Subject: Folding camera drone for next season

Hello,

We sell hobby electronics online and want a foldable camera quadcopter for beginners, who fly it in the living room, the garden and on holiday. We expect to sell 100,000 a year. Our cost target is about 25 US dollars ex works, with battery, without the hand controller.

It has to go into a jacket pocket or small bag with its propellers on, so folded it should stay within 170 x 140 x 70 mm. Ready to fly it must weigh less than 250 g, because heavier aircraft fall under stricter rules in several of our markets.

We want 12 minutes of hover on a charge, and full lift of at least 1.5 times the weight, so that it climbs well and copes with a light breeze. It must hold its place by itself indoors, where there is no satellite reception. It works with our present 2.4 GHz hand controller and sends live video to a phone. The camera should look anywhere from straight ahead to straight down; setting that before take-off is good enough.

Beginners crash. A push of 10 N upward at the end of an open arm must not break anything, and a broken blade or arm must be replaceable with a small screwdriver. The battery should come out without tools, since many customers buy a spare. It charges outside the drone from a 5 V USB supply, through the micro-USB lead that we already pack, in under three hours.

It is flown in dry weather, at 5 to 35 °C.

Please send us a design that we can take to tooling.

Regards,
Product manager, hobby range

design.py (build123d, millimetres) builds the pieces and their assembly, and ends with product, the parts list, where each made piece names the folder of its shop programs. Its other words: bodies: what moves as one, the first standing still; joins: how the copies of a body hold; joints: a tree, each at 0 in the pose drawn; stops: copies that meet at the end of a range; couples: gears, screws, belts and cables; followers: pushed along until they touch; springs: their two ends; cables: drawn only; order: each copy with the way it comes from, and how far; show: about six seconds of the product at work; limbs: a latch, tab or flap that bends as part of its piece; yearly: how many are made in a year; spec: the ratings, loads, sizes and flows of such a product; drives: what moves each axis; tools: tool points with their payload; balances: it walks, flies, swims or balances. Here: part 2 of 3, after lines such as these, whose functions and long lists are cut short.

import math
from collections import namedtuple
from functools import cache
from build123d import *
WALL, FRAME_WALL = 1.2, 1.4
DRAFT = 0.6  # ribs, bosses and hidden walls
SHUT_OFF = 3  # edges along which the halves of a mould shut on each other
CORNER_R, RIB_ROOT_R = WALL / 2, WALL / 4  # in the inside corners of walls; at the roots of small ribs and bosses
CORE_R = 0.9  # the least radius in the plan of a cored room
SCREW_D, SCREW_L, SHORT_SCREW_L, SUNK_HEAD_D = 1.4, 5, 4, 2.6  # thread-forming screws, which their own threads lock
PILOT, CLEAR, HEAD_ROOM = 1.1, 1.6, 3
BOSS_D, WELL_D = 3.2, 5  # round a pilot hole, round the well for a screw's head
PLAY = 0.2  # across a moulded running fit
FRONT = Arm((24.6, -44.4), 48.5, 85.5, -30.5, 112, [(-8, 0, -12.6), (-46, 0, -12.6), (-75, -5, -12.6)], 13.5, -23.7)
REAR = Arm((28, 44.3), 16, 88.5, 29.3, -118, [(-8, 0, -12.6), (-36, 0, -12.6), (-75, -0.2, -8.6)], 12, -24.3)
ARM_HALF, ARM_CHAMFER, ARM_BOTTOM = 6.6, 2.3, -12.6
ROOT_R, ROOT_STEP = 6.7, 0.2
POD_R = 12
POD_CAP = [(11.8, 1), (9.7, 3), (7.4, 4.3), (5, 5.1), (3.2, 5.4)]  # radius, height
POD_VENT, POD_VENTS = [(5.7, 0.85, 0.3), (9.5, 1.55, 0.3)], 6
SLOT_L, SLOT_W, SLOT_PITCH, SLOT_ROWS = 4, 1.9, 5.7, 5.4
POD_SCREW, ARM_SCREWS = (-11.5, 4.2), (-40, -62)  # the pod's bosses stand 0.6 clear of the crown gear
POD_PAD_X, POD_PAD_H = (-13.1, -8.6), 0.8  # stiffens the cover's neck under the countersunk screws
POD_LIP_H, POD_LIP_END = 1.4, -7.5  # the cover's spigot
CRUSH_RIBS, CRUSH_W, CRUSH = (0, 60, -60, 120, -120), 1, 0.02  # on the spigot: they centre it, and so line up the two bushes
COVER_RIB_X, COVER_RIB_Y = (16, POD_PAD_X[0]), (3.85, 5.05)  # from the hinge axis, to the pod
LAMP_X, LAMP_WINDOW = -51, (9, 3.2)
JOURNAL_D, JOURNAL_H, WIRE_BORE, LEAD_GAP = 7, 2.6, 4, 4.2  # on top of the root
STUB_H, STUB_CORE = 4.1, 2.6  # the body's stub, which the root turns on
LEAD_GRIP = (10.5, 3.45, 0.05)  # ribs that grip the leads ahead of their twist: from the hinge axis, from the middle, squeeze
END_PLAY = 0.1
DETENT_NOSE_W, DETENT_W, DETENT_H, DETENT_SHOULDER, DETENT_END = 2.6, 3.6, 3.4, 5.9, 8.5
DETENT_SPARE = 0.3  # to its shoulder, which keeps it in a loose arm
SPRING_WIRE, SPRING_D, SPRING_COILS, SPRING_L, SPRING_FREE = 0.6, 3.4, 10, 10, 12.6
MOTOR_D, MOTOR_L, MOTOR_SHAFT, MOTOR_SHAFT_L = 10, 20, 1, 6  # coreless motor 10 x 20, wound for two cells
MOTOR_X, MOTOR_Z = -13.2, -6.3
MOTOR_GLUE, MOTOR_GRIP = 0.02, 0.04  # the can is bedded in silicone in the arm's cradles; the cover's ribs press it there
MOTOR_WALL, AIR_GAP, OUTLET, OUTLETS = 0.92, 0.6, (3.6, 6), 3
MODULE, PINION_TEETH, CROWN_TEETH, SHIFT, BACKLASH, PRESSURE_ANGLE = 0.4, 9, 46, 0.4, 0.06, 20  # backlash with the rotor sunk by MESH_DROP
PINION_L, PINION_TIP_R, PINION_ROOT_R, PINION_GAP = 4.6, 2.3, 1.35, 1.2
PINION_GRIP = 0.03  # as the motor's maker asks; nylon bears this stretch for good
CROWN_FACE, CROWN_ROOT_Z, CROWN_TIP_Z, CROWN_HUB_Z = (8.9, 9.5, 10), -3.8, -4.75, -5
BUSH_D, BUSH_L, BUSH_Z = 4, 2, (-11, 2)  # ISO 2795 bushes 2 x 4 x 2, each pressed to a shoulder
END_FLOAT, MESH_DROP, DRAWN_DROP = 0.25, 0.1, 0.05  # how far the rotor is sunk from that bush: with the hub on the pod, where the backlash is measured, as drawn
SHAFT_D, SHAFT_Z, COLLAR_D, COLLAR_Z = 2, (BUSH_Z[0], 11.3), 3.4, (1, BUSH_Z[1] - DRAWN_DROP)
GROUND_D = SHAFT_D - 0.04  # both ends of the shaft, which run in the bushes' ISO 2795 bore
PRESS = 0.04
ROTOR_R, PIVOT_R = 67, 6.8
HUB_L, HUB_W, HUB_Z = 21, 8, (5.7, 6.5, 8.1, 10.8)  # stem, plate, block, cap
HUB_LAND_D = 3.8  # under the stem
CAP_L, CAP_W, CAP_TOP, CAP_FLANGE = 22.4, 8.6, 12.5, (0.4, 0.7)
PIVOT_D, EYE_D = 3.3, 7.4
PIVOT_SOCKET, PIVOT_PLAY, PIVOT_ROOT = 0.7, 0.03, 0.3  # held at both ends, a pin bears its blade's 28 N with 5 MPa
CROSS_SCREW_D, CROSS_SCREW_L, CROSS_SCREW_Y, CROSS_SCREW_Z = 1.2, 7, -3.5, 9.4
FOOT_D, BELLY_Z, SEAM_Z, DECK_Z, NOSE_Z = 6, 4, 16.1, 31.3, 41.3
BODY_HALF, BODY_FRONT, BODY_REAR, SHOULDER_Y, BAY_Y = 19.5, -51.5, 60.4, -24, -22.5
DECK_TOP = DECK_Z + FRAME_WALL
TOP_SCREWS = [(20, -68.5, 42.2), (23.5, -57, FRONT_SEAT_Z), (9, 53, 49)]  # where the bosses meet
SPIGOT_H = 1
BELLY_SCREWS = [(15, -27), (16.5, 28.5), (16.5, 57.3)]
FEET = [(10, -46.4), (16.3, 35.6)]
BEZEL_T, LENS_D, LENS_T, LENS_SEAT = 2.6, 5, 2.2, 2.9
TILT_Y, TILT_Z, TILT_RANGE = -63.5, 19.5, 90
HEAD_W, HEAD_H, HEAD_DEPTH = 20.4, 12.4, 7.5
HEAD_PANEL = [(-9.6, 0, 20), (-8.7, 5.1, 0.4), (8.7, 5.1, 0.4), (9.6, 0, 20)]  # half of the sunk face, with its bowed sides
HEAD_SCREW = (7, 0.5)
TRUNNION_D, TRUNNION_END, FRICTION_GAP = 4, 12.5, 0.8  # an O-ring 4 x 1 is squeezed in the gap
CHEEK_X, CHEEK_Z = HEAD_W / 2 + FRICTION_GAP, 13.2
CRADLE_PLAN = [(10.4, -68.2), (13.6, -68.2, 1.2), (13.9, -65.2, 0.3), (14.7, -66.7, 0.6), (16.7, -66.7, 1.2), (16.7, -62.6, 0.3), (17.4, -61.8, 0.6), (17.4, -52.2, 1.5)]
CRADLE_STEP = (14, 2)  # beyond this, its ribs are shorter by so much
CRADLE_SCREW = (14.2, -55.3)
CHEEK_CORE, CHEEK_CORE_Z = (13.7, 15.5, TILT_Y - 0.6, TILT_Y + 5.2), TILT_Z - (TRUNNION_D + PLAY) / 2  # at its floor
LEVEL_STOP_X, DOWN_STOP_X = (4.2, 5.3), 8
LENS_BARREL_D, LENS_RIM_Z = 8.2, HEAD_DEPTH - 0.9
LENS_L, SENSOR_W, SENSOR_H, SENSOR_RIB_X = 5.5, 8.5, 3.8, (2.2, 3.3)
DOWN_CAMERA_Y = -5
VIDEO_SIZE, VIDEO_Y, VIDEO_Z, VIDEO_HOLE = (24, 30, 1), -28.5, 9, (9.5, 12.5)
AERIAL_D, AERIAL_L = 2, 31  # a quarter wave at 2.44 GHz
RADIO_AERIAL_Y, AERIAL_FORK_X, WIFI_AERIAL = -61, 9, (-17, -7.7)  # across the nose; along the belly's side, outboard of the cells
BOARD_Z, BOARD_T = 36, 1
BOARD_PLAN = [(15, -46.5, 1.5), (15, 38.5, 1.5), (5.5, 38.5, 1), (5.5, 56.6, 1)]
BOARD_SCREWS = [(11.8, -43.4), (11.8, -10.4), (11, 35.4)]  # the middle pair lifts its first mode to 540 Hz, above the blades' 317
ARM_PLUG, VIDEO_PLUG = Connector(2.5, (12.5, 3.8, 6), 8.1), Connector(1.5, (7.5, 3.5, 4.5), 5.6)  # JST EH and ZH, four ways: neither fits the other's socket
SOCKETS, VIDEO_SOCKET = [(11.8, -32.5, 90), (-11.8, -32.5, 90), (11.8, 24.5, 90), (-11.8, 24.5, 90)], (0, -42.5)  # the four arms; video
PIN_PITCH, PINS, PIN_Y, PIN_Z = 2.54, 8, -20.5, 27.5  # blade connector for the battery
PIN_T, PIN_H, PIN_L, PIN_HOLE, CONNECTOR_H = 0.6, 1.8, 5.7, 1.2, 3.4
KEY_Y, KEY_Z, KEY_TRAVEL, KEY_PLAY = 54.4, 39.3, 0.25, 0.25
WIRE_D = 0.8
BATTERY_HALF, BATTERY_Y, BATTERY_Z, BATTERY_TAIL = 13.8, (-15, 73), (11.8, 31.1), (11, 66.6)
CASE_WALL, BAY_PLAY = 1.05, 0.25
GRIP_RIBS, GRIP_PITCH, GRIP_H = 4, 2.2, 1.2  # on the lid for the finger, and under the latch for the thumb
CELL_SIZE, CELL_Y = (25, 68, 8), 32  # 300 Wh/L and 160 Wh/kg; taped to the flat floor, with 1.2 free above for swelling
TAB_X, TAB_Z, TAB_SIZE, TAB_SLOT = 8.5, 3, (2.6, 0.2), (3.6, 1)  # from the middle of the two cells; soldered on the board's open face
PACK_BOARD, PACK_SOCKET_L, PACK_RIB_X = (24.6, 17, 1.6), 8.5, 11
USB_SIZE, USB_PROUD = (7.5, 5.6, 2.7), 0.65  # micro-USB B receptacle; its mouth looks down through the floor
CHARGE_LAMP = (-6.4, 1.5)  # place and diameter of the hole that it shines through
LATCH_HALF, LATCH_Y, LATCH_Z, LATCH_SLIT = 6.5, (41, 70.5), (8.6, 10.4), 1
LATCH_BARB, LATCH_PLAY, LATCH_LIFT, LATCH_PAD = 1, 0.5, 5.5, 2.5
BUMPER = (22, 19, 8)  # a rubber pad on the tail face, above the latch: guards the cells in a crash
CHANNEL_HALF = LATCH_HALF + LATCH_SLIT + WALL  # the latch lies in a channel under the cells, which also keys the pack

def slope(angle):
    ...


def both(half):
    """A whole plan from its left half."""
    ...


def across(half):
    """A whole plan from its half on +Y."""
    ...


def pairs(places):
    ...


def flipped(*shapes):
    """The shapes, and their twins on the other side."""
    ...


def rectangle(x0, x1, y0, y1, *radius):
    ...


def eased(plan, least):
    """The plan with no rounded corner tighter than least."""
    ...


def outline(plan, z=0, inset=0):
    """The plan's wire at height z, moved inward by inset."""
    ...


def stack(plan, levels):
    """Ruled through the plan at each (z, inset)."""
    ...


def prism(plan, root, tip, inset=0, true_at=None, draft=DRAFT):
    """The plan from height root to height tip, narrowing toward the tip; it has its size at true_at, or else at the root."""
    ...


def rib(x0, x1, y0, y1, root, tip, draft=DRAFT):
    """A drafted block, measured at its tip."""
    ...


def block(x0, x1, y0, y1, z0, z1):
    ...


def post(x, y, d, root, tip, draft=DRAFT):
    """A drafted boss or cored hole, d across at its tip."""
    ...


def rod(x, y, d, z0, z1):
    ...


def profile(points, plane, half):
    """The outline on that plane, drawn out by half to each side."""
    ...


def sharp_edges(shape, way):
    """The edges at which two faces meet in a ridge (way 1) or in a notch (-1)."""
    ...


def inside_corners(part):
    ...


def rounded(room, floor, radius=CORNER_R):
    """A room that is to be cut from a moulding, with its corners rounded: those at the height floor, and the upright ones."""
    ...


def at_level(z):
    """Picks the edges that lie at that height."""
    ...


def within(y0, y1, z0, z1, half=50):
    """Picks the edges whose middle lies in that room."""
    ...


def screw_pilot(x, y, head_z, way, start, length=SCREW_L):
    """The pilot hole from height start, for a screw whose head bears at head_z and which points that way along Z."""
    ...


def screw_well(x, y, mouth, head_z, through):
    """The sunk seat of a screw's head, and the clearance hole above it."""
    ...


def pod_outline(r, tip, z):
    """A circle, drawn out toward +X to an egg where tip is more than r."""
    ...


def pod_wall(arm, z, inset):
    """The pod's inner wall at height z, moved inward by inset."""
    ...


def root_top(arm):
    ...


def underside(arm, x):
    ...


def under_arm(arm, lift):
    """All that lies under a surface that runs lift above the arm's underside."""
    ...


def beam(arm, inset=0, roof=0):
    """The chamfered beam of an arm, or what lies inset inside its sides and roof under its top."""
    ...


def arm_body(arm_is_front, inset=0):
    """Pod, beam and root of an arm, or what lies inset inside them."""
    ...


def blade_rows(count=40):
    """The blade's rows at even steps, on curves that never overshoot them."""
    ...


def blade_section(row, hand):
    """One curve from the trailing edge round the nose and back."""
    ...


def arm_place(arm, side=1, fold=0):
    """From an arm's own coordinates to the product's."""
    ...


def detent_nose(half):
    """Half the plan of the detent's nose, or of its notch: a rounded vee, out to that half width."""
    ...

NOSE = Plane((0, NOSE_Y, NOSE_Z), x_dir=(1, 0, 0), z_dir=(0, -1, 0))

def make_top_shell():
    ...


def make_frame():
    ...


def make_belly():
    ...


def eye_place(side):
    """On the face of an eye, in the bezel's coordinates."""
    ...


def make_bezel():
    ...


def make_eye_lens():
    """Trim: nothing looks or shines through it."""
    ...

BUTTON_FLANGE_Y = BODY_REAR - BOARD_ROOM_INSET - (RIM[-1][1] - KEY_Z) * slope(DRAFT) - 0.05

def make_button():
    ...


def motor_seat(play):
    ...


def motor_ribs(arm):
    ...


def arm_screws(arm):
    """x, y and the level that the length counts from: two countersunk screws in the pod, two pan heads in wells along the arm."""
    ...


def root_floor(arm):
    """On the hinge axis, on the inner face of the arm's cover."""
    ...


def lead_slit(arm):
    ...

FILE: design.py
def arm_shell(arm):
    top, front = root_top(arm), arm is FRONT
    bosses = [post(x, y, BOSS_D - 0.2 * bool(y), 3, z + WALL + POD_PAD_H * bool(y)) for x, y, z in arm_screws(arm)]
    cradles = [rib(x - 0.45, x + 0.45, -ARM_HALF, ARM_HALF, 1, MOTOR_Z) for x in motor_ribs(arm)]
    keeper = root_floor(arm) * rib(DETENT_SHOULDER, DETENT_END + SPRING_L, -WALL / 2, WALL / 2, 12, DETENT_H + PLAY)  # over the detent and its spring
    x, y, squeeze = LEAD_GRIP
    grips = [root_floor(arm) * rib(x - 0.45, x + 0.45, side * y, side * ARM_HALF, 12, WIRE_D - squeeze) for side in (1, -1)]
    air_ends = MOTOR_X - MOTOR_L, MOTOR_X - 0.5
    air_way = beam(arm, MOTOR_WALL, WALL) & rib(*air_ends, -ARM_HALF, ARM_HALF, ARM_BOTTOM, 0)
    room = arm_body(front, WALL) + air_way - [*bosses, *cradles, keeper, post(0, 0, BUSH_D + 2.2, 6, BUSH_Z[1])]
    # the roots of ribs and bosses are rounded; the cap's obtuse crease and the shallow steps of the wall are not
    roots = sharp_edges(room, 1).filter_by(lambda edge: edge.length < 2 * POD_R and (edge @ 0.5).Z > ARM_BOTTOM + MOTOR_WALL)
    roots = roots.filter_by(lambda edge: all(abs((edge @ 0.5).X - step) > PLAY for step in (*air_ends, -arm.length)))
    with BuildPart() as shell:
        add(arm_body(front) - under_arm(arm, WALL))
        add([room.fillet(RIB_ROOT_R, roots) - grips, motor_seat(MOTOR_GLUE)], mode=Mode.SUBTRACT)
        # hollow journal, slit for the leads
        with Locations((-arm.length, 0, top)):
            Cylinder(JOURNAL_D / 2, JOURNAL_H, align=(Align.CENTER, Align.CENTER, Align.MIN))
        chamfer(shell.edges().filter_by(GeomType.CIRCLE).filter_by(lambda e: (e.arc_center - Vector(-arm.length, 0, top + JOURNAL_H)).length < 0.01), 0.3)
        add([rod(-arm.length, 0, WIRE_BORE, top - 2, top + JOURNAL_H), lead_slit(arm)], mode=Mode.SUBTRACT)
        # bush seat, shaft hole, pilots
        add([rod(0, 0, BUSH_D - PRESS, 0, BUSH_Z[1] + BUSH_L), post(0, 0, SHAFT_D + 0.6, 0, 7)], mode=Mode.SUBTRACT)
        add([screw_pilot(x, y, z, 1, z) for x, y, z in arm_screws(arm)], mode=Mode.SUBTRACT)
        # vents over the motor and in the cap
        with BuildSketch(Plane.XY.offset(-WALL - 0.5)):
            with Locations((arm.slot_x, 0)):
                with GridLocations(SLOT_PITCH, SLOT_ROWS, 4, 2):
                    SlotOverall(SLOT_L, SLOT_W)
        extrude(amount=WALL + 0.5, mode=Mode.SUBTRACT)
        vent = prism(across(POD_VENT), 1, 7, draft=0)
        add([Rot(0, 0, (k + 0.5) * 360 / POD_VENTS) * vent for k in range(POD_VENTS)], mode=Mode.SUBTRACT)
    return shell.part


def arm_cover(arm):
    floor = ARM_BOTTOM + WALL
    plan = [Solid.extrude(Face(pod_outline(POD_R, arm.tip, ARM_BOTTOM - 1)), (0, 0, 9)), block(-arm.length, -5, -ARM_HALF, ARM_HALF, ARM_BOTTOM - 1, ARM_BOTTOM + 8), rod(-arm.length, 0, 2 * ROOT_R + 0.1, ARM_BOTTOM - 1, ARM_BOTTOM + 8)]
    with BuildPart() as cover:
        add(plan)
        add(under_arm(arm, WALL) - under_arm(arm, 0), mode=Mode.INTERSECT)
        # a lip that follows the pod's wall, with crush ribs and a lead-in
        top = floor + POD_LIP_H
        lip, tight = (Solid.make_loft([pod_wall(arm, floor, play), pod_wall(arm, top - 0.5, play), pod_wall(arm, top, 0.4)], ruled=True) for play in (RIB_ROOT_R, -CRUSH))
        crush = [(tight - lip) & Rot(0, 0, angle) * block(POD_R / 2, 2 * POD_R, -CRUSH_W / 2, CRUSH_W / 2, floor, top - 0.1) for angle in CRUSH_RIBS]
        add(lip - Solid.extrude(Face(pod_wall(arm, floor, WALL + END_PLAY)), (0, 0, 2)))
        # two ribs that locate it along the arm and bridge the lamp's window and the outlets
        add([block(COVER_RIB_X[0] - arm.length, COVER_RIB_X[1], *(side * y for y in COVER_RIB_Y), ARM_BOTTOM, 0) & under_arm(arm, WALL + 1.4) - under_arm(arm, WALL / 2) - motor_seat(AIR_GAP) for side in (1, -1)])
        # lower bush seat, motor clamps, the motor's rear stop and the screws' bosses
        add(post(0, 0, BUSH_D + 2.2, floor - 0.5, BUSH_Z[0] + BUSH_L))
        add([rod(0, 0, BUSH_D - PRESS, BUSH_Z[0], 0), rod(0, 0, SHAFT_D + 0.6, floor, 0)], mode=Mode.SUBTRACT)
        add([block(x - WALL / 2, x + WALL / 2, -4.9, 4.9, floor - 0.5, MOTOR_Z - 3.1) - motor_seat(-MOTOR_GRIP) for x in motor_ribs(arm)])
        add(block(MOTOR_X - MOTOR_L - END_PLAY - WALL, MOTOR_X - MOTOR_L - END_PLAY, -2.5, 2.5, floor - 0.5, MOTOR_Z - 3.4))
        add([rod(x, y, WELL_D, z - 0.7, z + WALL) for x, y, z in arm_screws(arm) if not y])
        # the ring that locates it in the root and turns on the stub, and the trough for the detent and its spring
        ring_h, shoulder, seat = STUB_H - WALL - END_PLAY, DETENT_SHOULDER - DETENT_SPARE, DETENT_END + SPRING_L
        nose, trough = (DETENT_NOSE_W + PLAY) / 2, (DETENT_W + PLAY) / 2
        add([root_floor(arm) * post(0, 0, 2 * (ROOT_R - WALL - RIB_ROOT_R - ring_h * slope(SHUT_OFF)), -0.5, ring_h, SHUT_OFF), root_floor(arm) * rib(3, seat + 1.6, -trough - 1.3, trough + 1.3, -1, ring_h)])
        fillet(inside_corners(cover.part).filter_by(lambda edge: abs((p := edge @ 0.5).Z - underside(arm, p.X) - WALL) < 0.02), RIB_ROOT_R)
        add(crush)
        add(block(-POD_R, POD_LIP_END, -POD_R, POD_R, floor, 0), mode=Mode.SUBTRACT)  # the lip ends short of the beam
        room = prism(across([(1, nose), (shoulder, nose), (shoulder, trough), (seat, trough)]), ring_h + 1, 0, true_at=0)
        add([root_floor(arm) * room, root_floor(arm) * post(0, 0, JOURNAL_D + PLAY, ring_h + 1, -WALL)], mode=Mode.SUBTRACT)
        # screw seats, the lamp's window and the outlets under the motor
        add(block(*POD_PAD_X, -POD_SCREW[1], POD_SCREW[1], floor - 0.5, floor + POD_PAD_H))
        for x, y, z in arm_screws(arm):
            if y:
                add(Solid.make_cone(SUNK_HEAD_D / 2, 0, SUNK_HEAD_D / 2, Plane((x, y, z))) & rod(x, y, WELL_D, z, z + 1), mode=Mode.SUBTRACT)
            else:
                add(rod(x, y, HEAD_ROOM, z - 3, z), mode=Mode.SUBTRACT)
            add(rod(x, y, CLEAR, z - 1, z + WALL + POD_PAD_H), mode=Mode.SUBTRACT)
        with BuildSketch(Plane.XY.offset(ARM_BOTTOM)):
            with Locations((LAMP_X, 0)):
                SlotOverall(LAMP_WINDOW[0] + 2 * PLAY, LAMP_WINDOW[1] + PLAY)
            with Locations((arm.slot_x + SLOT_PITCH / 2, 0)):
                with GridLocations(SLOT_PITCH, 0, OUTLETS, 1):
                    RectangleRounded(*OUTLET, 1)
        extrude(amount=5, mode=Mode.SUBTRACT)
    return cover.part


def make_front_arm():
    return arm_shell(FRONT)


def make_rear_arm():
    return arm_shell(REAR)


def make_front_arm_cover():
    return arm_cover(FRONT)


def make_rear_arm_cover():
    return arm_cover(REAR)


def make_detent():
    """About the hinge axis, as it sits in its notch."""
    nose, half = DETENT_NOSE_W / 2, DETENT_W / 2
    with BuildPart() as detent:
        add(prism(across([*detent_nose(nose), (DETENT_SHOULDER, nose), (DETENT_SHOULDER, half), (DETENT_END, half)]), DETENT_H, 0, true_at=DETENT_H / 2))
    return detent.part


def make_detent_spring():
    with BuildPart() as spring:
        Cylinder(SPRING_D / 2, SPRING_L, align=(Align.CENTER, Align.CENTER, Align.MIN))
        Hole(SPRING_D / 2 - SPRING_WIRE)
    return spring.part


def make_lamp_lens():
    with BuildPart() as lens:
        with BuildSketch():
            RectangleRounded(LAMP_WINDOW[0] + 2.4, LAMP_WINDOW[1] + 2.2, 1)
        extrude(amount=1.1)
        with BuildSketch():
            SlotOverall(*LAMP_WINDOW)
        extrude(amount=-WALL)
        chamfer(lens.faces().sort_by(Axis.Z)[0].edges(), 0.3)
    return lens.part


# ---- Rotor drive
def involute(angle):
    return math.tan(angle) - angle


PINION_R = MODULE * PINION_TEETH / 2
PINION_BASE_R = PINION_R * math.cos(math.radians(PRESSURE_ANGLE))


def pinion_half_tooth(r):
    """Half the angle that a pinion tooth takes at radius r."""
    pressure = math.radians(PRESSURE_ANGLE)
    return (math.pi / 2 + 2 * SHIFT * math.tan(pressure)) / PINION_TEETH + involute(pressure) - involute(math.acos(min(PINION_BASE_R / r, 1)))


def make_pinion():
    radii = [PINION_BASE_R + (PINION_TIP_R - PINION_BASE_R) * t for t in (0, 0.2, 0.55, 1)]
    polar = lambda r, angle: (r * math.cos(angle), r * math.sin(angle))
    with BuildPart() as pinion:
        with BuildSketch():
            with BuildLine():
                for k in range(PINION_TEETH):
                    middle, base = k * math.tau / PINION_TEETH, pinion_half_tooth(PINION_ROOT_R)
                    for way in (1, -1):
                        Line(polar(PINION_ROOT_R, middle + way * base), polar(radii[0], middle + way * base))
                        Spline(*[polar(r, middle + way * pinion_half_tooth(r)) for r in radii])
                    Line(*[polar(PINION_TIP_R, middle + way * pinion_half_tooth(PINION_TIP_R)) for way in (1, -1)])
                    Line(polar(PINION_ROOT_R, middle + base), polar(PINION_ROOT_R, middle + math.tau / PINION_TEETH - base))
            make_face()
        extrude(amount=PINION_L)
        with BuildSketch(Plane.XY.offset(-PINION_GAP + 0.6)):  # a collar toward the motor
            Circle(PINION_TIP_R + 0.1)
        extrude(amount=PINION_GAP - 0.6)
        Hole((MOTOR_SHAFT - PINION_GRIP) / 2)
    return pinion.part


def crown_section(r):
    """A crown tooth at radius r: the rack that meshes with the pinion at that speed."""
    rolling = r * PINION_TEETH / CROWN_TEETH
    lean = math.tan(math.acos(PINION_BASE_R / rolling))
    half = lambda z: rolling * (math.pi / PINION_TEETH - pinion_half_tooth(rolling)) + (z + DRAWN_DROP - MESH_DROP - MOTOR_Z - rolling) * lean - BACKLASH / 2
    tip = max(CROWN_TIP_Z, MOTOR_Z + PINION_BASE_R**2 / rolling)  # higher at its inner end, where it would dig into the pinion's root
    return Plane.YZ.offset(r) * outline(both([(half(tip), tip), (half(CROWN_ROOT_Z), CROWN_ROOT_Z)]))


def make_crown_gear():
    rim, top, hub = CROWN_FACE[-1] + 0.05, CROWN_ROOT_Z + WALL, SHAFT_D / 2 + WALL
    tooth = Solid.make_loft([crown_section(r) for r in CROWN_FACE], ruled=True)
    with BuildPart() as gear:
        with BuildSketch(Plane.XZ):
            bore = (SHAFT_D - PRESS) / 2
            Polygon((bore, CROWN_HUB_Z), (hub - 0.05, CROWN_HUB_Z), (hub, CROWN_ROOT_Z), (rim, CROWN_ROOT_Z), (rim, top), (hub, top), (hub - 0.1, COLLAR_Z[0]), (bore, COLLAR_Z[0]), align=None)
        revolve(axis=Axis.Z)
        add([Rot(0, 0, (k + 0.5) * 360 / CROWN_TEETH) * tooth for k in range(CROWN_TEETH)])
    return gear.part


def shaft_profile(ends_d=GROUND_D):
    r, seat, collar = ends_d / 2, SHAFT_D / 2, COLLAR_D / 2
    step = [(r, CROWN_HUB_Z), (seat, CROWN_HUB_Z)] if r < seat else []  # up to the crown gear's seat
    return [(0, SHAFT_Z[0]), (seat - 0.2, SHAFT_Z[0]), (r, SHAFT_Z[0] + 0.3), *step, (seat, COLLAR_Z[0]), (collar, COLLAR_Z[0]), (collar, COLLAR_Z[1]), (r, COLLAR_Z[1]), (r, SHAFT_Z[1] - 0.3), (seat - 0.2, SHAFT_Z[1]), (0, SHAFT_Z[1])]


CROSS_HOLE_D = CROSS_SCREW_D + 0.05


def make_rotor_shaft():
    with BuildPart() as shaft:
        with BuildSketch(Plane.XZ):
            Polygon(*shaft_profile(), align=None)
        revolve(axis=Axis.Z)
        with Locations(Plane.XZ * Pos(0, CROSS_SCREW_Z)):
            Hole(CROSS_HOLE_D / 2)
    return shaft.part


# ---- Propeller
def cross_hole(start):
    """The cross screw's clearance hole and pilot, from y = start."""
    axis = lambda y: Plane((0, y, CROSS_SCREW_Z), z_dir=(0, 1, 0))
    return Solid.make_cylinder(CROSS_SCREW_D / 2 + 0.05, -start, axis(start)) + Solid.make_cylinder(0.5, HUB_W / 2 + 0.5, axis(0))


def make_hub():
    stem, plate, blades, cap = HUB_Z
    with BuildPart() as hub:
        with BuildSketch(Plane.XY.offset(plate)):
            SlotOverall(HUB_L, HUB_W)
        extrude(amount=blades - plate)
        with BuildSketch(Plane.XY.offset(stem)):
            Circle(2.8)
        extrude(amount=plate - stem)
        add(rod(0, 0, HUB_LAND_D, POD_CAP[-1][1] + END_FLOAT - DRAWN_DROP, stem))
        with BuildSketch(Plane.XY.offset(blades)):
            RectangleRounded(2 * PIVOT_R - EYE_D - 1, -2 * CROSS_SCREW_Y, 0.8)
        extrude(amount=cap - blades)
        Hole((GROUND_D + 0.06) / 2)
        with Locations((PIVOT_R, 0, blades), (-PIVOT_R, 0, blades)):
            CounterBoreHole(CLEAR / 2, (PIVOT_D + PIVOT_PLAY) / 2, PIVOT_SOCKET)
        add(cross_hole(-HUB_W), mode=Mode.SUBTRACT)
    return hub.part


def make_hub_cap():
    (blades, under), (step, flange) = HUB_Z[2:], CAP_FLANGE
    tip = blades - PIVOT_SOCKET
    with BuildPart() as cap:
        with BuildSketch(Plane.XY.offset(under)):
            SlotOverall(CAP_L, CAP_W)
        extrude(amount=flange)
        with BuildSketch(Plane.XY.offset(under + flange)):
            SlotOverall(CAP_L - 2 * step, CAP_W - 2 * step)
        extrude(amount=CAP_TOP - under - flange)
        chamfer(cap.faces().sort_by(Axis.Z)[-1].edges(), 0.6)
        # sunk fields between a rim, a spine, cross ribs and a ring
        with BuildSketch(Plane.XY.offset(CAP_TOP)):
            SlotOverall(CAP_L - 3, CAP_W - 3)
            Rectangle(CAP_L, 0.8, mode=Mode.SUBTRACT)
            with GridLocations(2 * PIVOT_R - 2, 0, 2, 1):
                Rectangle(0.8, CAP_W, mode=Mode.SUBTRACT)
            Circle(1.8, mode=Mode.SUBTRACT)
        extrude(amount=-0.35, mode=Mode.SUBTRACT)
        # the blades' pins, with a fillet and a lead-in, and the seat of the shaft's end
        add([rod(x, 0, PIVOT_D, tip, under) for x in (PIVOT_R, -PIVOT_R)])
        round_pins = cap.edges().filter_by(GeomType.CIRCLE).filter_by(lambda e: abs(e.radius - PIVOT_D / 2) < 0.01).group_by(Axis.Z)
        fillet(round_pins[1], PIVOT_ROOT)
        chamfer(cap.edges().group_by(Axis.Z)[0], 0.2)
        add([*(screw_pilot(x, 0, HUB_Z[1], 1, tip, SHORT_SCREW_L) for x in (PIVOT_R, -PIVOT_R)), rod(0, 0, SHAFT_D + PLAY, under, SHAFT_Z[1] + PLAY)], mode=Mode.SUBTRACT)
    return cap.part


def blade(hand):
    """About its pivot; hand 1 turns anticlockwise from above."""
    with BuildPart() as part:
        with BuildSketch(Plane.XY.offset(HUB_Z[2] + END_PLAY)):
            Circle(EYE_D / 2)
        extrude(amount=HUB_Z[3] - HUB_Z[2] - 2 * END_PLAY)
        add(Solid.make_loft([blade_section(row, hand) for row in blade_rows()]))
        with Locations((0, 0, HUB_Z[3] - END_PLAY)):
            CounterSinkHole((PIVOT_D + PLAY) / 2, (PIVOT_D + PLAY) / 2 + PIVOT_ROOT, counter_sink_angle=90)
    return part.part


def make_blade_a():
    return blade(-1)


def make_blade_b():
    return blade(1)


# ---- Camera
def head_plan(inset=0):
    return rectangle(-HEAD_W / 2 + inset, HEAD_W / 2 - inset, -HEAD_H / 2 + inset, HEAD_H / 2 - inset, max(1.4 - inset, 0.4))


def trunnions(way):
    return flipped(Solid.make_cylinder(TRUNNION_D / 2, TRUNNION_END - HEAD_W / 2 + 0.5, Plane((HEAD_W / 2 - 0.5, 0, 0), z_dir=(1, 0, 0))) & block(0, 20, -5, 5, 0, way * 5))


def make_camera_front():
    face = HEAD_DEPTH
    with BuildPart() as front:
        add(stack(head_plan(), [(0, 0), (face - 0.6, 0.08), (face, 0.6)]))
        add(trunnions(1))
        bosses = flipped(rib(HEAD_SCREW[0] - 1.7, HEAD_W / 2, HEAD_SCREW[1] - 1.6, HEAD_SCREW[1] + 1.6, face, -1))
        # four stepped ribs guide the barrel, stop the sensor's holder and keep it level
        half = (SENSOR_W + END_PLAY) / 2
        steps = ((2, LENS_RIM_Z - LENS_L), (half, -1))
        seat = flipped(*(rib(*SENSOR_RIB_X, side * y, side * (HEAD_H - WALL) / 2, face, tip) for y, tip in steps for side in (1, -1)))
        add(prism(head_plan(WALL), -0.5, face - 1.5) - [*bosses, *seat], mode=Mode.SUBTRACT)
        add([stack(rectangle(-half, half, -half, half), [(0, -0.3), (0.4, 0)]), Solid.make_cone(LENS_BARREL_D / 2 + 0.35, LENS_BARREL_D / 2, 0.5, Plane.XY.offset(LENS_RIM_Z - LENS_L))], mode=Mode.SUBTRACT)  # their lead-ins
        add(prism(across(HEAD_PANEL), face - 0.3, face + 1, draft=0), mode=Mode.SUBTRACT)
        add([rod(0, 0, LENS_BARREL_D + END_PLAY, 0, face), Solid.make_cone(LENS_BARREL_D / 2, LENS_BARREL_D / 2 + 0.9, 0.65, Plane.XY.offset(LENS_RIM_Z))], mode=Mode.SUBTRACT)
        add([screw_pilot(x, y, -WALL, 1, 0) for x, y in pairs([HEAD_SCREW])], mode=Mode.SUBTRACT)
    return front.part


def head_rear_side(inset):
    """The rear shell from the side: its lower edge is rounded so that it can swing past the stops."""
    top, low, rear = HEAD_H / 2 + 1, -HEAD_H / 2 + inset, -HEAD_DEPTH + inset
    return profile([(top + 2, 2), (top + 2, rear), (low + 0.15, rear, 6.3 - inset), (low - 0.15, 2)], Plane.YZ, 20)


def make_camera_rear():
    with BuildPart() as rear:
        add(stack(head_plan(), [(0, 0), (-HEAD_DEPTH + 0.6, 0.08), (-HEAD_DEPTH, 0.6)]) & head_rear_side(-0.001))
        add(trunnions(-1))
        bosses = flipped(rib(HEAD_SCREW[0] - 2.5, HEAD_W / 2, HEAD_SCREW[1] - 2.5, HEAD_SCREW[1] + 2.5, -HEAD_DEPTH, 1))
        backing = rib(-HEAD_SCREW[0], HEAD_SCREW[0], 1, 2, -HEAD_DEPTH, LENS_RIM_Z - LENS_L - SENSOR_H - END_PLAY)  # behind the sensor
        add((prism(head_plan(WALL), 0.5, -HEAD_DEPTH) & head_rear_side(WALL)) - [*bosses, backing], mode=Mode.SUBTRACT)
        add([cut for x, y in pairs([HEAD_SCREW]) for cut in screw_well(x, y, -HEAD_DEPTH - 1, -WALL, 1)], mode=Mode.SUBTRACT)
        add(block(-3.4, 3.4, -2.4, -0.8, -HEAD_DEPTH - 1, -3), mode=Mode.SUBTRACT)  # for the flat cable
    return rear.part


def cradle_gap(grow=0):
    return prism(rectangle(-CHEEK_X - grow, CHEEK_X + grow, -80, -40), DECK_Z + 1, CHEEK_Z - 1, true_at=TILT_Z)


CRADLE_BAR_Y, CRADLE_BAR_Z = TILT_Y + 10.1, TILT_Z + 2.6


def cheek_flare(y, top, way):
    """Bevels the cheeks' inner edges from y on, that way along Y and below top, so that their crease leans as a shut-off must."""
    x, spread = CHEEK_X + (top - TILT_Z) * slope(DRAFT), math.tan(2 * math.atan2(slope(DRAFT), slope(SHUT_OFF)))
    return prism(both([(x + k * spread, y + k * way) for k in (2, -2)]), CHEEK_Z - 1, top, true_at=top)


def make_cradle():
    half = TRUNNION_D / 2 + PLAY / 2
    bar = prism(rectangle(-BODY_HALF, BODY_HALF, CRADLE_BAR_Y, -30), CRADLE_BAR_Z, DECK_Z + 2)
    with BuildPart() as cradle:
        add(stack(both(CRADLE_PLAN), [(DECK_Z, -0.1), (CHEEK_Z + 0.5, 0.1), (CHEEK_Z, 0.25)]))
        add([cradle_gap() - bar, *flipped(rib(CRADLE_STEP[0], BODY_HALF, -80, -40, CHEEK_Z - 1, CHEEK_Z + CRADLE_STEP[1]))], mode=Mode.SUBTRACT)
        add([cheek_flare(CRADLE_PLAN[0][1], DECK_Z, -1), cheek_flare(CRADLE_BAR_Y, CRADLE_BAR_Z, 1)], mode=Mode.SUBTRACT)
        # the stops for level on the cross bar, and the stops for straight down
        add(flipped(block(*LEVEL_STOP_X, TILT_Y + HEAD_DEPTH, CRADLE_BAR_Y + 0.5, CRADLE_BAR_Z, CRADLE_BAR_Z + 2.4)))
        add(flipped(block(DOWN_STOP_X, CHEEK_X + 0.5, TILT_Y + HEAD_H / 2 - 0.06, CRADLE_BAR_Y - 1, CHEEK_Z, CHEEK_Z + 1.3)))
        # trunnion slots and cored cheeks
        slot = prism(rectangle(CHEEK_X - 1, TRUNNION_END + END_PLAY, TILT_Y - half, TILT_Y + half), DECK_Z + 1, TILT_Z, true_at=TILT_Z)
        seat = Solid.make_cylinder(half, TRUNNION_END + END_PLAY - CHEEK_X + 1, Plane((CHEEK_X - 1, TILT_Y, TILT_Z), z_dir=(1, 0, 0)))
        cores = rib(*CHEEK_CORE, DECK_Z + 1, CHEEK_CORE_Z), rib(12.3, *CHEEK_CORE[1:], CHEEK_Z - 1, CHEEK_CORE_Z - WALL)
        add(flipped(slot, seat, *cores), mode=Mode.SUBTRACT)
        add([cut for x, y in pairs([CRADLE_SCREW]) for cut in screw_well(x, y, CHEEK_Z - 1, DECK_Z - WALL, DECK_Z + 1)], mode=Mode.SUBTRACT)
    return cradle.part


# ---- Battery
CASE_FLOOR, LID_Z = BATTERY_Z[0] + CASE_WALL, BATTERY_Z[1] - CASE_WALL
CASE_PLAN = both([(BATTERY_HALF, BATTERY_Y[0], 1.2), (BATTERY_HALF, BATTERY_TAIL[1], 3), (BATTERY_TAIL[0], BATTERY_Y[1], 2)])
CASE_ROOM = eased(CASE_PLAN, CASE_WALL + CORE_R)
PACK_BOARD_Y, PACK_BACK_Y = BATTERY_Y[0] + PACK_SOCKET_L, BATTERY_Y[0] + PACK_SOCKET_L + PACK_BOARD[2]
CELLS_Z = CASE_FLOOR + CELL_SIZE[2]  # where the two cells meet
SOCKET_HALF = PINS * PIN_PITCH / 2 + END_PLAY
CATCH_Y = BODY_REAR - WALL - LATCH_PLAY
GRIPS_Y = [LATCH_Y[1] - k * GRIP_PITCH for k in range(GRIP_RIBS)]


def socket_notch():
    return rib(-SOCKET_HALF, SOCKET_HALF, BATTERY_Y[0] - 1, BATTERY_Y[0] + 2, LID_Z + 1, PIN_Z - CONNECTOR_H / 2 - END_PLAY, SHUT_OFF)

def latch_room():
    return rib(-LATCH_HALF - LATCH_SLIT, LATCH_HALF + LATCH_SLIT, LATCH_Y[0], LATCH_Y[1] + LATCH_SLIT, CASE_FLOOR + CORNER_R, LATCH_Z[0], SHUT_OFF)


def make_battery_case():
    under, low, (root, tip) = BATTERY_Z[0], LATCH_Z[0], LATCH_Y
    front, rear = PACK_BOARD_Y - END_PLAY / 2, PACK_BACK_Y + END_PLAY / 2
    # slotted ribs hold the protection board on both faces, up to its socket
    ribs = flipped(prism(rectangle(PACK_RIB_X, BATTERY_HALF - 0.5, front - FRAME_WALL, rear + FRAME_WALL), under + 0.5, LID_Z - 0.8, true_at=CASE_FLOOR))
    slot_half = PACK_BOARD[0] / 2 + PLAY
    with BuildPart() as case:
        add(prism(CASE_PLAN, LID_Z, under))
        add(rounded(prism(CASE_ROOM, LID_Z + 1, CASE_FLOOR, CASE_WALL, true_at=LID_Z) - ribs, CASE_FLOOR), mode=Mode.SUBTRACT)
        add([prism(rectangle(-slot_half, slot_half, front, rear, RIB_ROOT_R), LID_Z, CASE_FLOOR, true_at=CASE_FLOOR), socket_notch()], mode=Mode.SUBTRACT)
        # windows for the charging socket and its lamp
        with BuildSketch(Plane.XY.offset(under)):
            with Locations((0, PACK_BOARD_Y - USB_SIZE[2] / 2)):
                RectangleRounded(USB_SIZE[0] + 3 * PLAY, USB_SIZE[2] + 2 * PLAY, 0.4)
            with Locations((CHARGE_LAMP[0], PACK_BOARD_Y - 1)):
                Circle(CHARGE_LAMP[1] / 2)
        extrude(amount=CASE_WALL, mode=Mode.SUBTRACT)
        # latch: a tongue in a channel that is open at its end, with a ramped barb and a ribbed pad that 5 N lift
        add(profile([(root - 3, under), (root - 1.2, low), (GRIPS_Y[-1] - 2, low), (GRIPS_Y[-1] - 2, under)], Plane.YZ, CHANNEL_HALF))
        fillet(inside_corners(case.part).filter_by(at_level(under)), CORNER_R)
        add(latch_room(), mode=Mode.SUBTRACT)
        add(block(-LATCH_HALF, LATCH_HALF, root - 0.5, tip, *LATCH_Z))
        add(profile([(CATCH_Y - 3.6, low), (CATCH_Y - 0.8, low - LATCH_BARB), (CATCH_Y, low - LATCH_BARB), (CATCH_Y, low)], Plane.YZ, LATCH_HALF))
        add([block(-LATCH_HALF, LATCH_HALF, y - 1, y, low - LATCH_PAD, low) for y in GRIPS_Y])
        fillet(inside_corners(case.part).filter_by(within(root - 1, tip, low - END_PLAY, LATCH_Z[1] + END_PLAY, LATCH_HALF / 2)), RIB_ROOT_R)
    return case.part


def make_battery_lid():
    with BuildPart() as lid:
        add(stack(CASE_PLAN, [(LID_Z, 0), (BATTERY_Z[1] - 0.4, 0), (BATTERY_Z[1], 0.4)]))
        # a lip that locates it for gluing, notched for the board, and the rib behind the board's top that takes the force of plugging in
        add(prism(CASE_ROOM, LID_Z, LID_Z - 0.6, CASE_WALL + END_PLAY, draft=0) - prism(CASE_PLAN, LID_Z, LID_Z - 1, CASE_WALL + 1.1, draft=0) - block(-20, 20, PACK_BOARD_Y - 0.1, PACK_BACK_Y + 0.1, 0, LID_Z))
        add(block(0.5 - PACK_RIB_X, PACK_RIB_X - 0.5, PACK_BACK_Y + END_PLAY / 2, PACK_BACK_Y + WALL, PIN_Z + 1.1, LID_Z))
        # the tongue over the socket, the grip, and the stop that keeps the latch off the cells
        add(block(-SOCKET_HALF + END_PLAY, SOCKET_HALF - END_PLAY, BATTERY_Y[0], BATTERY_Y[0] + 1.4, PIN_Z + CONNECTOR_H / 2 + END_PLAY, LID_Z))
        add([block(-9, 9, y - 1, y, BATTERY_Z[1] - 0.5, BATTERY_Z[1] + GRIP_H) for y in GRIPS_Y[:-1]])
        add(rib(-5, 5, LATCH_Y[1] - 1.4, LATCH_Y[1] - 0.2, LID_Z, LATCH_Z[1] + (LATCH_Y[1] - 0.2 - LATCH_Y[0]) * slope(LATCH_LIFT)))
    return lid.part


# ---- Boards
PACK_PLAN = rectangle(-PACK_BOARD[0] / 2, PACK_BOARD[0] / 2, 0, PACK_BOARD[1], 1)
TAB_SLOTS = pairs([(TAB_X, CELL_SIZE[2] + way * (TAB_Z + (TAB_SLOT[1] - TAB_SIZE[1]) / 2)) for way in (1, -1)])  # each tab lies on its slot's inner side
VIDEO_SCREWS = [(side * VIDEO_HOLE[0], VIDEO_Y + side * VIDEO_HOLE[1]) for side in (1, -1)]


def make_flight_board():
    with BuildPart() as board:
        add(prism(both(BOARD_PLAN), 0, BOARD_T, draft=0))
        with Locations(*pairs(BOARD_SCREWS)):
            Hole(CLEAR / 2)
    return board.part


def make_protection_board():
    with BuildPart() as board:
        add(prism(PACK_PLAN, 0, PACK_BOARD[2], draft=0))
        with BuildSketch():
            with Locations(*TAB_SLOTS):
                SlotOverall(*TAB_SLOT)
        extrude(amount=PACK_BOARD[2], mode=Mode.SUBTRACT)
    return board.part


# ---- Bought parts
UP, DOWN = (Align.CENTER, Align.CENTER, Align.MIN), (Align.CENTER, Align.CENTER, Align.MAX)


def tapping_screw(d, length):
    head, high = 0.95 * d, 0.83 * d
    with BuildPart() as screw:
        with BuildSketch(Plane.XZ):
            Polygon((0, -length), (0.09 * d, -length), (d / 2, 0.8 * d - length), (d / 2, 0), (head, 0), (head, 0.5 * high), (0.68 * head, high), (0, high), align=None)
        revolve(axis=Axis.Z)
        with BuildSketch(Plane.XY.offset(high)):
            Rectangle(d, 0.25 * d)
            Rectangle(0.25 * d, d)
        extrude(amount=-0.6 * high, mode=Mode.SUBTRACT)
    return screw.part


def make_sunk_screw():
    d = SCREW_D
    with BuildPart() as screw:
        with BuildSketch(Plane.XZ):
            Polygon((0, -SCREW_L), (0.09 * d, -SCREW_L), (d / 2, 0.8 * d - SCREW_L), (d / 2, (d - SUNK_HEAD_D) / 2), (SUNK_HEAD_D / 2, 0), (0, 0), align=None)
        revolve(axis=Axis.Z)
        with BuildSketch():
            Rectangle(d, 0.25 * d)
            Rectangle(0.25 * d, d)
        extrude(amount=-0.35 * d, mode=Mode.SUBTRACT)
    return screw.part


def make_motor_can():
    with BuildPart() as can:
        Cylinder(MOTOR_D / 2, MOTOR_L, align=DOWN)
        fillet(can.edges().group_by(Axis.Z)[-1], 0.4)
        Cylinder(1.75, 0.5, align=UP)
        with Locations((0, 0, -MOTOR_L)):
            Cylinder(MOTOR_D / 2 - 0.5, 0.8, mode=Mode.SUBTRACT)
        with Locations((0, 0, 0.5)):
            Hole(MOTOR_SHAFT / 2 + 0.03, MOTOR_L - 1.5)
    return can.part


def make_motor_shaft():
    with BuildPart() as shaft:
        with Locations((0, 0, MOTOR_SHAFT_L)):
            Cylinder(MOTOR_SHAFT / 2, MOTOR_SHAFT_L + MOTOR_L - 3, align=DOWN)
        chamfer(shaft.edges().group_by(Axis.Z)[-1], 0.1)
    return shaft.part


def make_bush():
    with BuildPart() as bush:
        Cylinder(BUSH_D / 2, BUSH_L, align=UP)
        chamfer(bush.edges().filter_by(GeomType.CIRCLE), 0.2)
        Hole(SHAFT_D / 2)
    return bush.part


def make_lamp():
    with BuildPart() as lamp:
        Box(LAMP_WINDOW[0], 4, 1.4, align=UP)
    return lamp.part


def make_o_ring():
    with BuildPart() as ring:
        Torus(TRUNNION_D / 2 + 0.5, 0.5)
    return ring.part


def make_foot():
    with BuildPart() as foot:
        Cone(FOOT_D / 2 - 0.5, FOOT_D / 2, BELLY_Z, align=DOWN)
    return foot.part


def make_front_camera():
    """Sensor board, holder and M7 lens; the lens's rim is on z = 0."""
    with BuildPart() as camera:
        with BuildSketch(Plane.XZ):
            with BuildLine():
                Polyline((3.1, -0.3), (3.4, 0), (LENS_BARREL_D / 2, 0), (LENS_BARREL_D / 2, -2.8), (3.5, -2.8), (3.5, -LENS_L), (0, -LENS_L), (0, 0.4))
                TangentArc((0, 0.4), (3.1, -0.3), tangent=(1, 0))
            make_face()
        revolve(axis=Axis.Z)
        with Locations((0, 0, -LENS_L)):
            Box(SENSOR_W, SENSOR_W, SENSOR_H, align=DOWN)
    return camera.part


def make_down_camera():
    with BuildPart() as camera:
        Box(SENSOR_W, SENSOR_W, 4, align=UP)
        Cylinder(2.8, 0.9, align=DOWN)
    return camera.part


def make_video_module():
    with BuildPart() as module:
        Box(*VIDEO_SIZE, align=UP)
        with Locations(*[(side * VIDEO_HOLE[0], side * VIDEO_HOLE[1]) for side in (1, -1)]):
            Hole(CLEAR / 2)
        add([block(-9.5, 2.5, -6, 8, 1, 3), block(-4, 4, -14, -10.5, 1, 2.4), block(-4, 4, 10.5, 14, 1, 2.4), block(5, 11, -13, -8.5, 1, 3.5), block(4, 11, -3, 4, 1, 2)])  # shield, two flat cable sockets, supply socket, encoder
    return module.part


def make_aerial():
    with BuildPart() as aerial:
        add(prism(rectangle(-AERIAL_D / 2, AERIAL_D / 2, 0, AERIAL_D, 0.5), 0, AERIAL_L, draft=0))
    return aerial.part


def jst_socket(series):
    (long, wide, high), key = series.size, 1.2 * series.pitch
    with BuildPart() as socket:
        Box(long, wide, high, align=UP)
        add([block(-long / 2 + 0.5, long / 2 - 0.5, -wide / 2 + 0.5, wide / 2 - 0.5, 1.5, high), block(-key, key, 0, wide, high / 2, high)], mode=Mode.SUBTRACT)
    return socket.part


def jst_plug(series):
    (long, wide, high), key = series.size, 1.2 * series.pitch - END_PLAY
    with BuildPart() as plug:
        add([block(-long / 2 + 0.5, long / 2 - 0.5, -wide / 2 + 0.5, wide / 2 - 0.5, 1.5, series.mated), block(-key, key, 0, wide / 2, high / 2 + END_PLAY, series.mated)])  # with its key
    return plug.part


def pin_places():
    return [(k - (PINS - 1) / 2) * PIN_PITCH for k in range(PINS)]


def make_battery_pins():
    """Under the board, with the blades turned toward the tail."""
    drop, half, reach = PIN_Z - BOARD_Z, PINS * PIN_PITCH / 2, BATTERY_Y[0] - PIN_Y
    with BuildPart() as header:
        add([block(-half, half, -1.25, 1.25, drop - CONNECTOR_H / 2, 0), block(-half, half, 0, reach - 0.5, drop - CONNECTOR_H / 2, drop + CONNECTOR_H / 2)])
        add([block(x - PIN_T / 2, x + PIN_T / 2, 0, reach + PIN_L, drop - PIN_H / 2, drop + PIN_H / 2) for x in pin_places()])
    return header.part


def make_battery_socket():
    with BuildPart() as strip:
        Box(PINS * PIN_PITCH, CONNECTOR_H, PACK_SOCKET_L, align=UP)
        with BuildSketch(Plane.XY.offset(PACK_SOCKET_L)):
            with GridLocations(PIN_PITCH, 0, PINS, 1):
                Rectangle(PIN_T + 0.06, PIN_H + 0.8)  # between the sprung contacts
        extrude(amount=-6.5, mode=Mode.SUBTRACT)
        add([profile([(x - 0.9, PACK_SOCKET_L), (x + 0.9, PACK_SOCKET_L), (x, PACK_SOCKET_L - 1.5)], Plane.XZ, PIN_H / 2 + 0.4) for x in pin_places()], mode=Mode.SUBTRACT)  # lead-ins
    return strip.part


def make_cell():
    (wide, thick), front = TAB_SIZE, -CELL_SIZE[1] / 2
    with BuildPart() as cell:
        Box(*CELL_SIZE, align=UP)
        fillet(cell.edges().filter_by(Axis.Y), 1.5)
        add(flipped(block(TAB_X - wide / 2, TAB_X + wide / 2, PACK_BOARD_Y - 0.8 - CELL_Y, front, TAB_Z - thick / 2, TAB_Z + thick / 2)))
    return cell.part


def make_bumper():
    """Its glued face is on z = 0."""
    with BuildPart() as bumper:
        with BuildSketch():
            RectangleRounded(BUMPER[0], BUMPER[1], 2)
        extrude(amount=BUMPER[2])
    return bumper.part


def make_usb_socket():
    """On the board, with its mouth toward -Y."""
    wide, deep, high = USB_SIZE
    mouth = [(3.45, high - 0.3), (3.45, high - 1.4), (2.7, high - 2.15)]
    with BuildPart() as socket:
        add(block(-wide / 2, wide / 2, -USB_PROUD, deep - USB_PROUD, 0, high))
        add(Pos(0, -USB_PROUD) * profile(both(mouth), Plane.XZ, 3.5), mode=Mode.SUBTRACT)
        add(block(-2.5, 2.5, 0.8 - USB_PROUD, 3.5, high - 1.2, high - 0.6))
    return socket.part


KEY_FACE = 2  # from the switch's middle to its front


def make_key_body():
    with BuildPart() as body:
        Box(4.6, 2 * KEY_FACE, 2 * (KEY_Z - BOARD_Z - BOARD_T), align=UP)
        add(Solid.make_cylinder(1.1, 2, Plane((0, KEY_FACE - 1.2, KEY_Z - BOARD_Z - BOARD_T), z_dir=(0, 1, 0))), mode=Mode.SUBTRACT)
    return body.part


def make_key_plunger():
    start = KEY_FACE - 1.2 + KEY_TRAVEL
    with BuildPart() as plunger:
        add(Solid.make_cylinder(1, BUTTON_FLANGE_Y - WALL - KEY_PLAY - KEY_Y - start, Plane((0, start, KEY_Z - BOARD_Z - BOARD_T), z_dir=(0, 1, 0))))
    return plunger.part


# ---- Places
# side: 1 is left. spin: 1 is anticlockwise from above. pose: where the first blade points.
Corner = namedtuple("Corner", "name arm side spin pose")
CORNERS = [Corner("front left", FRONT, 1, -1, -123.5), Corner("front right", FRONT, -1, 1, -53), Corner("rear left", REAR, 1, 1, -63.5), Corner("rear right", REAR, -1, -1, -121)]
FLIP = Rot(180, 0, 0)
TILT = Location((0, TILT_Y, TILT_Z), (90, 0, 0))
PACK = Location((0, PACK_BACK_Y, CASE_FLOOR), (90, 0, 0))
BOARD_TOP = BOARD_Z + BOARD_T
SOCKET_PLACES, VIDEO_SOCKET_PLACE = [Location((x, y, BOARD_TOP), (0, 0, turn)) for x, y, turn in SOCKETS], Pos(*VIDEO_SOCKET, BOARD_TOP)
AERIAL_PLACES = [Location((-AERIAL_L / 2, RADIO_AERIAL_Y, DECK_TOP), (90, 90, 0)), Location((WIFI_AERIAL[0], WIFI_AERIAL[1] + AERIAL_L, BELLY_Z + WALL), (90, 0, 0))]


def at(corner):
    return arm_place(corner.arm, corner.side)


def heading(corner):
    return 90 - corner.side * (90 - corner.arm.angle)


def motor_at(corner):
    return at(corner) * Location((MOTOR_X, 0, MOTOR_Z), (0, 90, 0))


def rotor_at(corner):
    return Location(at(corner).position, (0, 0, corner.pose))


def pivot_at(corner, k):
    return rotor_at(corner) * Rot(0, 0, 180 * k) * Pos(PIVOT_R, 0, 0)


def lamp_at(corner):
    rise = underside(corner.arm, LAMP_X - 1) - underside(corner.arm, LAMP_X)
    return at(corner) * Location((LAMP_X, 0, underside(corner.arm, LAMP_X) + WALL), (0, math.degrees(math.atan(rise)), 0))


def seat_at(corner):
    """On the hinge axis at the top of the root; X points away from the body."""
    x, y = corner.arm.hinge
    return Location((corner.side * x, y, corner.arm.level + root_top(corner.arm)), (0, 0, 90 - 90 * corner.side))


def detent_at(corner):
    return at(corner) * root_floor(corner.arm)


def spring_at(corner):
    return detent_at(corner) * Location((DETENT_END, 0, SPRING_D / 2), (0, 90, 0))


def hub_at(corner):
    """The cross screw's head lies on the side that trails the first blade."""
    return rotor_at(corner) * Rot(0, 0, 90 - 90 * corner.spin)


if __name__ == "__main__":
    screw, short_screw, cross_screw = tapping_screw(SCREW_D, SCREW_L), tapping_screw(SCREW_D, SHORT_SCREW_L), tapping_screw(CROSS_SCREW_D, CROSS_SCREW_L)
    front_arm, rear_arm, front_cover, rear_cover = make_front_arm(), make_rear_arm(), make_front_arm_cover(), make_rear_arm_cover()
    can, motor_shaft, pinion, crown, shaft, bush = make_motor_can(), make_motor_shaft(), make_pinion(), make_crown_gear(), make_rotor_shaft(), make_bush()
    hub, cap, blade_a, blade_b, lamp_lens, lamp = make_hub(), make_hub_cap(), make_blade_a(), make_blade_b(), make_lamp_lens(), make_lamp()
    detent, spring, sunk_screw = make_detent(), make_detent_spring(), make_sunk_screw()
    eye_lens, o_ring, foot, socket, plug, cell, aerial = make_eye_lens(), make_o_ring(), make_foot(), jst_socket(ARM_PLUG), jst_plug(ARM_PLUG), make_cell(), make_aerial()
    assembly = Compound(children=[
        Location() * make_frame(),  # Frame-1
        Location() * make_top_shell(),  # Top shell-1
        Location() * make_belly(),  # Belly-1
        NOSE.location * make_bezel(),  # Bezel-1
        *[NOSE.location * eye_place(side) * Pos(0, 0, -LENS_SEAT) * eye_lens for side in (1, -1)],  # Eye lens
        *[Pos(x, y, BELLY_Z) * foot for x, y in pairs(FEET)],  # Foot
        *[Pos(x, y, z - SPIGOT_H - WALL) * FLIP * screw for x, y, z in pairs(TOP_SCREWS)],  # Shell screw
        *[Pos(x, y, SEAM_Z - WALL) * FLIP * screw for x, y in pairs(BELLY_SCREWS)],  # Belly screw
        *[at(c) * front_arm for c in CORNERS[:2]],  # Front arm
        *[at(c) * rear_arm for c in CORNERS[2:]],  # Rear arm
        *[at(c) * front_cover for c in CORNERS[:2]],  # Front arm cover
        *[at(c) * rear_cover for c in CORNERS[2:]],  # Rear arm cover
        *[detent_at(c) * detent for c in CORNERS],  # Detent
        *[spring_at(c) * spring for c in CORNERS],  # Detent spring
        *[at(c) * Pos(*place) * FLIP * sunk_screw for c in CORNERS for place in arm_screws(c.arm)[:2]],  # Pod screw
        *[at(c) * Pos(*place) * FLIP * screw for c in CORNERS for place in arm_screws(c.arm)[2:]],  # Arm screw
        *[lamp_at(c) * lamp_lens for c in CORNERS],  # Lamp lens
        *[lamp_at(c) * Pos(0, 0, 1.1) * lamp for c in CORNERS],  # Lamp
        *[motor_at(c) * can for c in CORNERS],  # Motor
        *[motor_at(c) * motor_shaft for c in CORNERS],  # Motor shaft
        *[motor_at(c) * Location((0, 0, PINION_GAP), (0, 0, 180)) * pinion for c in CORNERS],  # Pinion
        *[at(c) * crown for c in CORNERS],  # Crown gear
        *[hub_at(c) * shaft for c in CORNERS],  # Rotor shaft
        *[at(c) * Pos(0, 0, z) * bush for c in CORNERS for z in BUSH_Z],  # Bush
        *[hub_at(c) * hub for c in CORNERS],  # Hub
        *[hub_at(c) * cap for c in CORNERS],  # Hub cap
        *[hub_at(c) * Location((0, CROSS_SCREW_Y, CROSS_SCREW_Z), (90, 0, 0)) * cross_screw for c in CORNERS],  # Cross screw
        *[pivot_at(c, k) * Pos(0, 0, HUB_Z[1]) * FLIP * short_screw for c in CORNERS for k in (0, 1)],  # Pivot screw
        *[pivot_at(c, k) * blade_a for c in CORNERS if c.spin < 0 for k in (0, 1)],  # Blade A
        *[pivot_at(c, k) * blade_b for c in CORNERS if c.spin > 0 for k in (0, 1)],  # Blade B
        Location() * make_cradle(),  # Camera cradle-1
        *[Pos(x, y, DECK_Z - WALL) * FLIP * screw for x, y in pairs([CRADLE_SCREW])],  # Cradle screw
        TILT * make_camera_front(),  # Camera front-1
        TILT * make_camera_rear(),  # Camera rear-1
        TILT * Pos(0, 0, LENS_RIM_Z) * make_front_camera(),  # Front camera-1
        *[TILT * Pos(x, y, -WALL) * FLIP * screw for x, y in pairs([HEAD_SCREW])],  # Camera screw
        *[TILT * Location((side * (HEAD_W + FRICTION_GAP) / 2, 0, 0), (0, 90, 0)) * o_ring for side in (1, -1)],  # Friction ring
        Pos(0, DOWN_CAMERA_Y, BELLY_Z + WALL) * make_down_camera(),  # Down camera-1
        Pos(0, VIDEO_Y, VIDEO_Z) * make_video_module(),  # Video module-1
        *[Pos(x, y, VIDEO_Z + VIDEO_SIZE[2]) * short_screw for x, y in VIDEO_SCREWS],  # Video screw
        *[place * aerial for place in AERIAL_PLACES],  # Aerial
        Pos(0, 0, BOARD_Z) * make_flight_board(),  # Flight board-1
        *[Pos(x, y, BOARD_TOP) * short_screw for x, y in pairs(BOARD_SCREWS)],  # Board screw
        *[place * socket for place in SOCKET_PLACES],  # Socket
        *[place * plug for place in SOCKET_PLACES],  # Plug
        VIDEO_SOCKET_PLACE * jst_socket(VIDEO_PLUG),  # Video socket-1
        VIDEO_SOCKET_PLACE * jst_plug(VIDEO_PLUG),  # Video plug-1
        Pos(0, PIN_Y, BOARD_Z) * make_battery_pins(),  # Battery pins-1
        Pos(0, KEY_Y, BOARD_TOP) * make_key_body(),  # Power switch-1
        Pos(0, KEY_Y, BOARD_TOP) * make_key_plunger(),  # Power switch plunger-1
        Location((0, BUTTON_FLANGE_Y, KEY_Z), (-90, 0, 0)) * make_button(),  # Power button-1
        Location() * make_battery_case(),  # Battery case-1
        Location() * make_battery_lid(),  # Battery lid-1
        Location((0, BATTERY_Y[1], LID_Z), (-90 - DRAFT, 0, 0)) * Pos(0, LID_Z - sum(BATTERY_Z) / 2, 0) * make_bumper(),  # Bumper-1
        *[Location((0, CELL_Y, CELLS_Z), (0, turn, 0)) * cell for turn in (180, 0)],  # Cell
        PACK * make_protection_board(),  # Protection board-1
        PACK * Pos(0, PIN_Z - CASE_FLOOR, PACK_BOARD[2]) * make_battery_socket(),  # Battery socket-1
        PACK * Pos(0, 0, PACK_BOARD[2]) * make_usb_socket(),  # Charging socket-1
    ])


# ---- The product
X, Y, Z, MINUS_Y, MINUS_Z = [1, 0, 0], [0, 1, 0], [0, 0, 1], [0, -1, 0], [0, 0, -1]
GEAR_RATIO = CROWN_TEETH / PINION_TEETH
# A rotor lifts 0.58 N for 6 mN m at 7100 rpm, which hovers, and 1.05 N for 11 mN m at 9500 rpm: the four lift 1.8 times the weight.
THRUST, FINGER = 1.05, 10  # N: of one rotor at full speed; of a finger or a knock on a pod


def point(place, *local):
    return [round(v, 2) for v in (place * Pos(*local or (0, 0, 0))).position]


def way(place, *local):
    return [round(v, 4) for v in ((place * Pos(*local)).position - place.position).normalized()]


def copies(name, first, count=1):
    return [f"{name}-{first + k}" for k in range(count)]


def put(names, origin=None, travel=12):
    step = {"put": [names] if isinstance(names, str) else names}
    return step | {"from": origin, "travel": travel} if origin else step


def made(name, material, finish, **more):
    return {name: {"folder": name.lower().replace(" ", "_"), "material": material, "finish": finish, **more}}


def bought(name, what, material, finish, grams):
    return {name: {"bought": what, "material": material, "finish": finish, "grams": grams}}


def lead(finish, *through, d=WIRE_D):
    return {"d": d, "finish": finish, "through": [list(stop) for stop in through]}


def arm_leads(corner, socket):
    """Two leads to the motor and two to the lamp: along the arm, under the grips beside the detent, up the journal, out of its seat and down into the plug."""
    arm, here, seat, body, side = corner.arm, at(corner), seat_at(corner), f"{corner.name} arm", corner.side
    colours = ("red", "blue", "yellow", "green") if corner.spin < 0 else ("white", "black", "yellow", "green")
    for k, colour in enumerate(colours):
        hand, motor = 1 - 2 * (k % 2), k < 2
        level = lambda x: underside(arm, x) + (4.9 if motor else 3.7)
        run = lambda x, y, z=None: (body, point(here, x, hand * y, level(x) if z is None else z), way(here, -1, 0, 0))
        start = [run(MOTOR_X - MOTOR_L + 0.4, 2.6, MOTOR_Z), run(ARM_SCREWS[0], 3.3, MOTOR_Z - 0.4)] if motor else [run(LAMP_X - LAMP_WINDOW[0] / 2, 1.4, underside(arm, LAMP_X - LAMP_WINDOW[0] / 2) + WALL + 1.8)]
        root = lambda x, y, z, *along: (body, point(detent_at(corner), x, hand * y, z), way(here, *along))
        past = root(LEAD_GRIP[0], 3.9 if motor else 4.75, WIRE_D / 2, -1, 0, 0), root(6, 3.9 if motor else 4.7, 2.4, -1, 0, 0.7), root(3.6, 2.3 if motor else 3.2, 3.9 if motor else 3.5, -1, -hand, 0)
        inside = [*start, run(ARM_SCREWS[1] - 1, 4.1), root(COVER_RIB_X[0], 3.9 if motor else 4.75, 2, -1, 0, -0.2), *past, (body, point(here, (0.5 if motor else -0.5) - arm.length, hand * 0.5, root_top(arm) + 0.5), Z)]
        lane = (k - 1.5) * (WIRE_D + 0.1)
        over = ("frame", point(seat, -4.2, lane, 4), way(seat, -1, 0, 0))
        end = ("frame", point(socket, (k - 1.5) * ARM_PLUG.pitch, 0, ARM_PLUG.mated), MINUS_Z)
        if arm is FRONT:
            rest = [("frame", [side * 15, -41 + side * lane, 49.6], way(Location(), -side, 1, 0))]
        else:
            rest = [("frame", [side * 18, 41 + side * lane, 20.6], way(Location(), -side, -0.5, 0.2)), ("frame", [side * 16.1, 38.5 + side * lane, 27], Z), ("frame", [side * 16.4, 38.5 + side * lane, 40], Z), ("frame", [side * (13.5 + lane), 33, 49.5], MINUS_Y)]
        yield lead(f"{colour} plastic", *inside, over, *rest, end)


bodies, joints, joins, couples, stops, drives, springs, followers, cables, arm_steps, propeller_steps = {"frame": []}, [], [], [], [], [], [], [], [], [], []
rest_across, blades_in = {}, {}
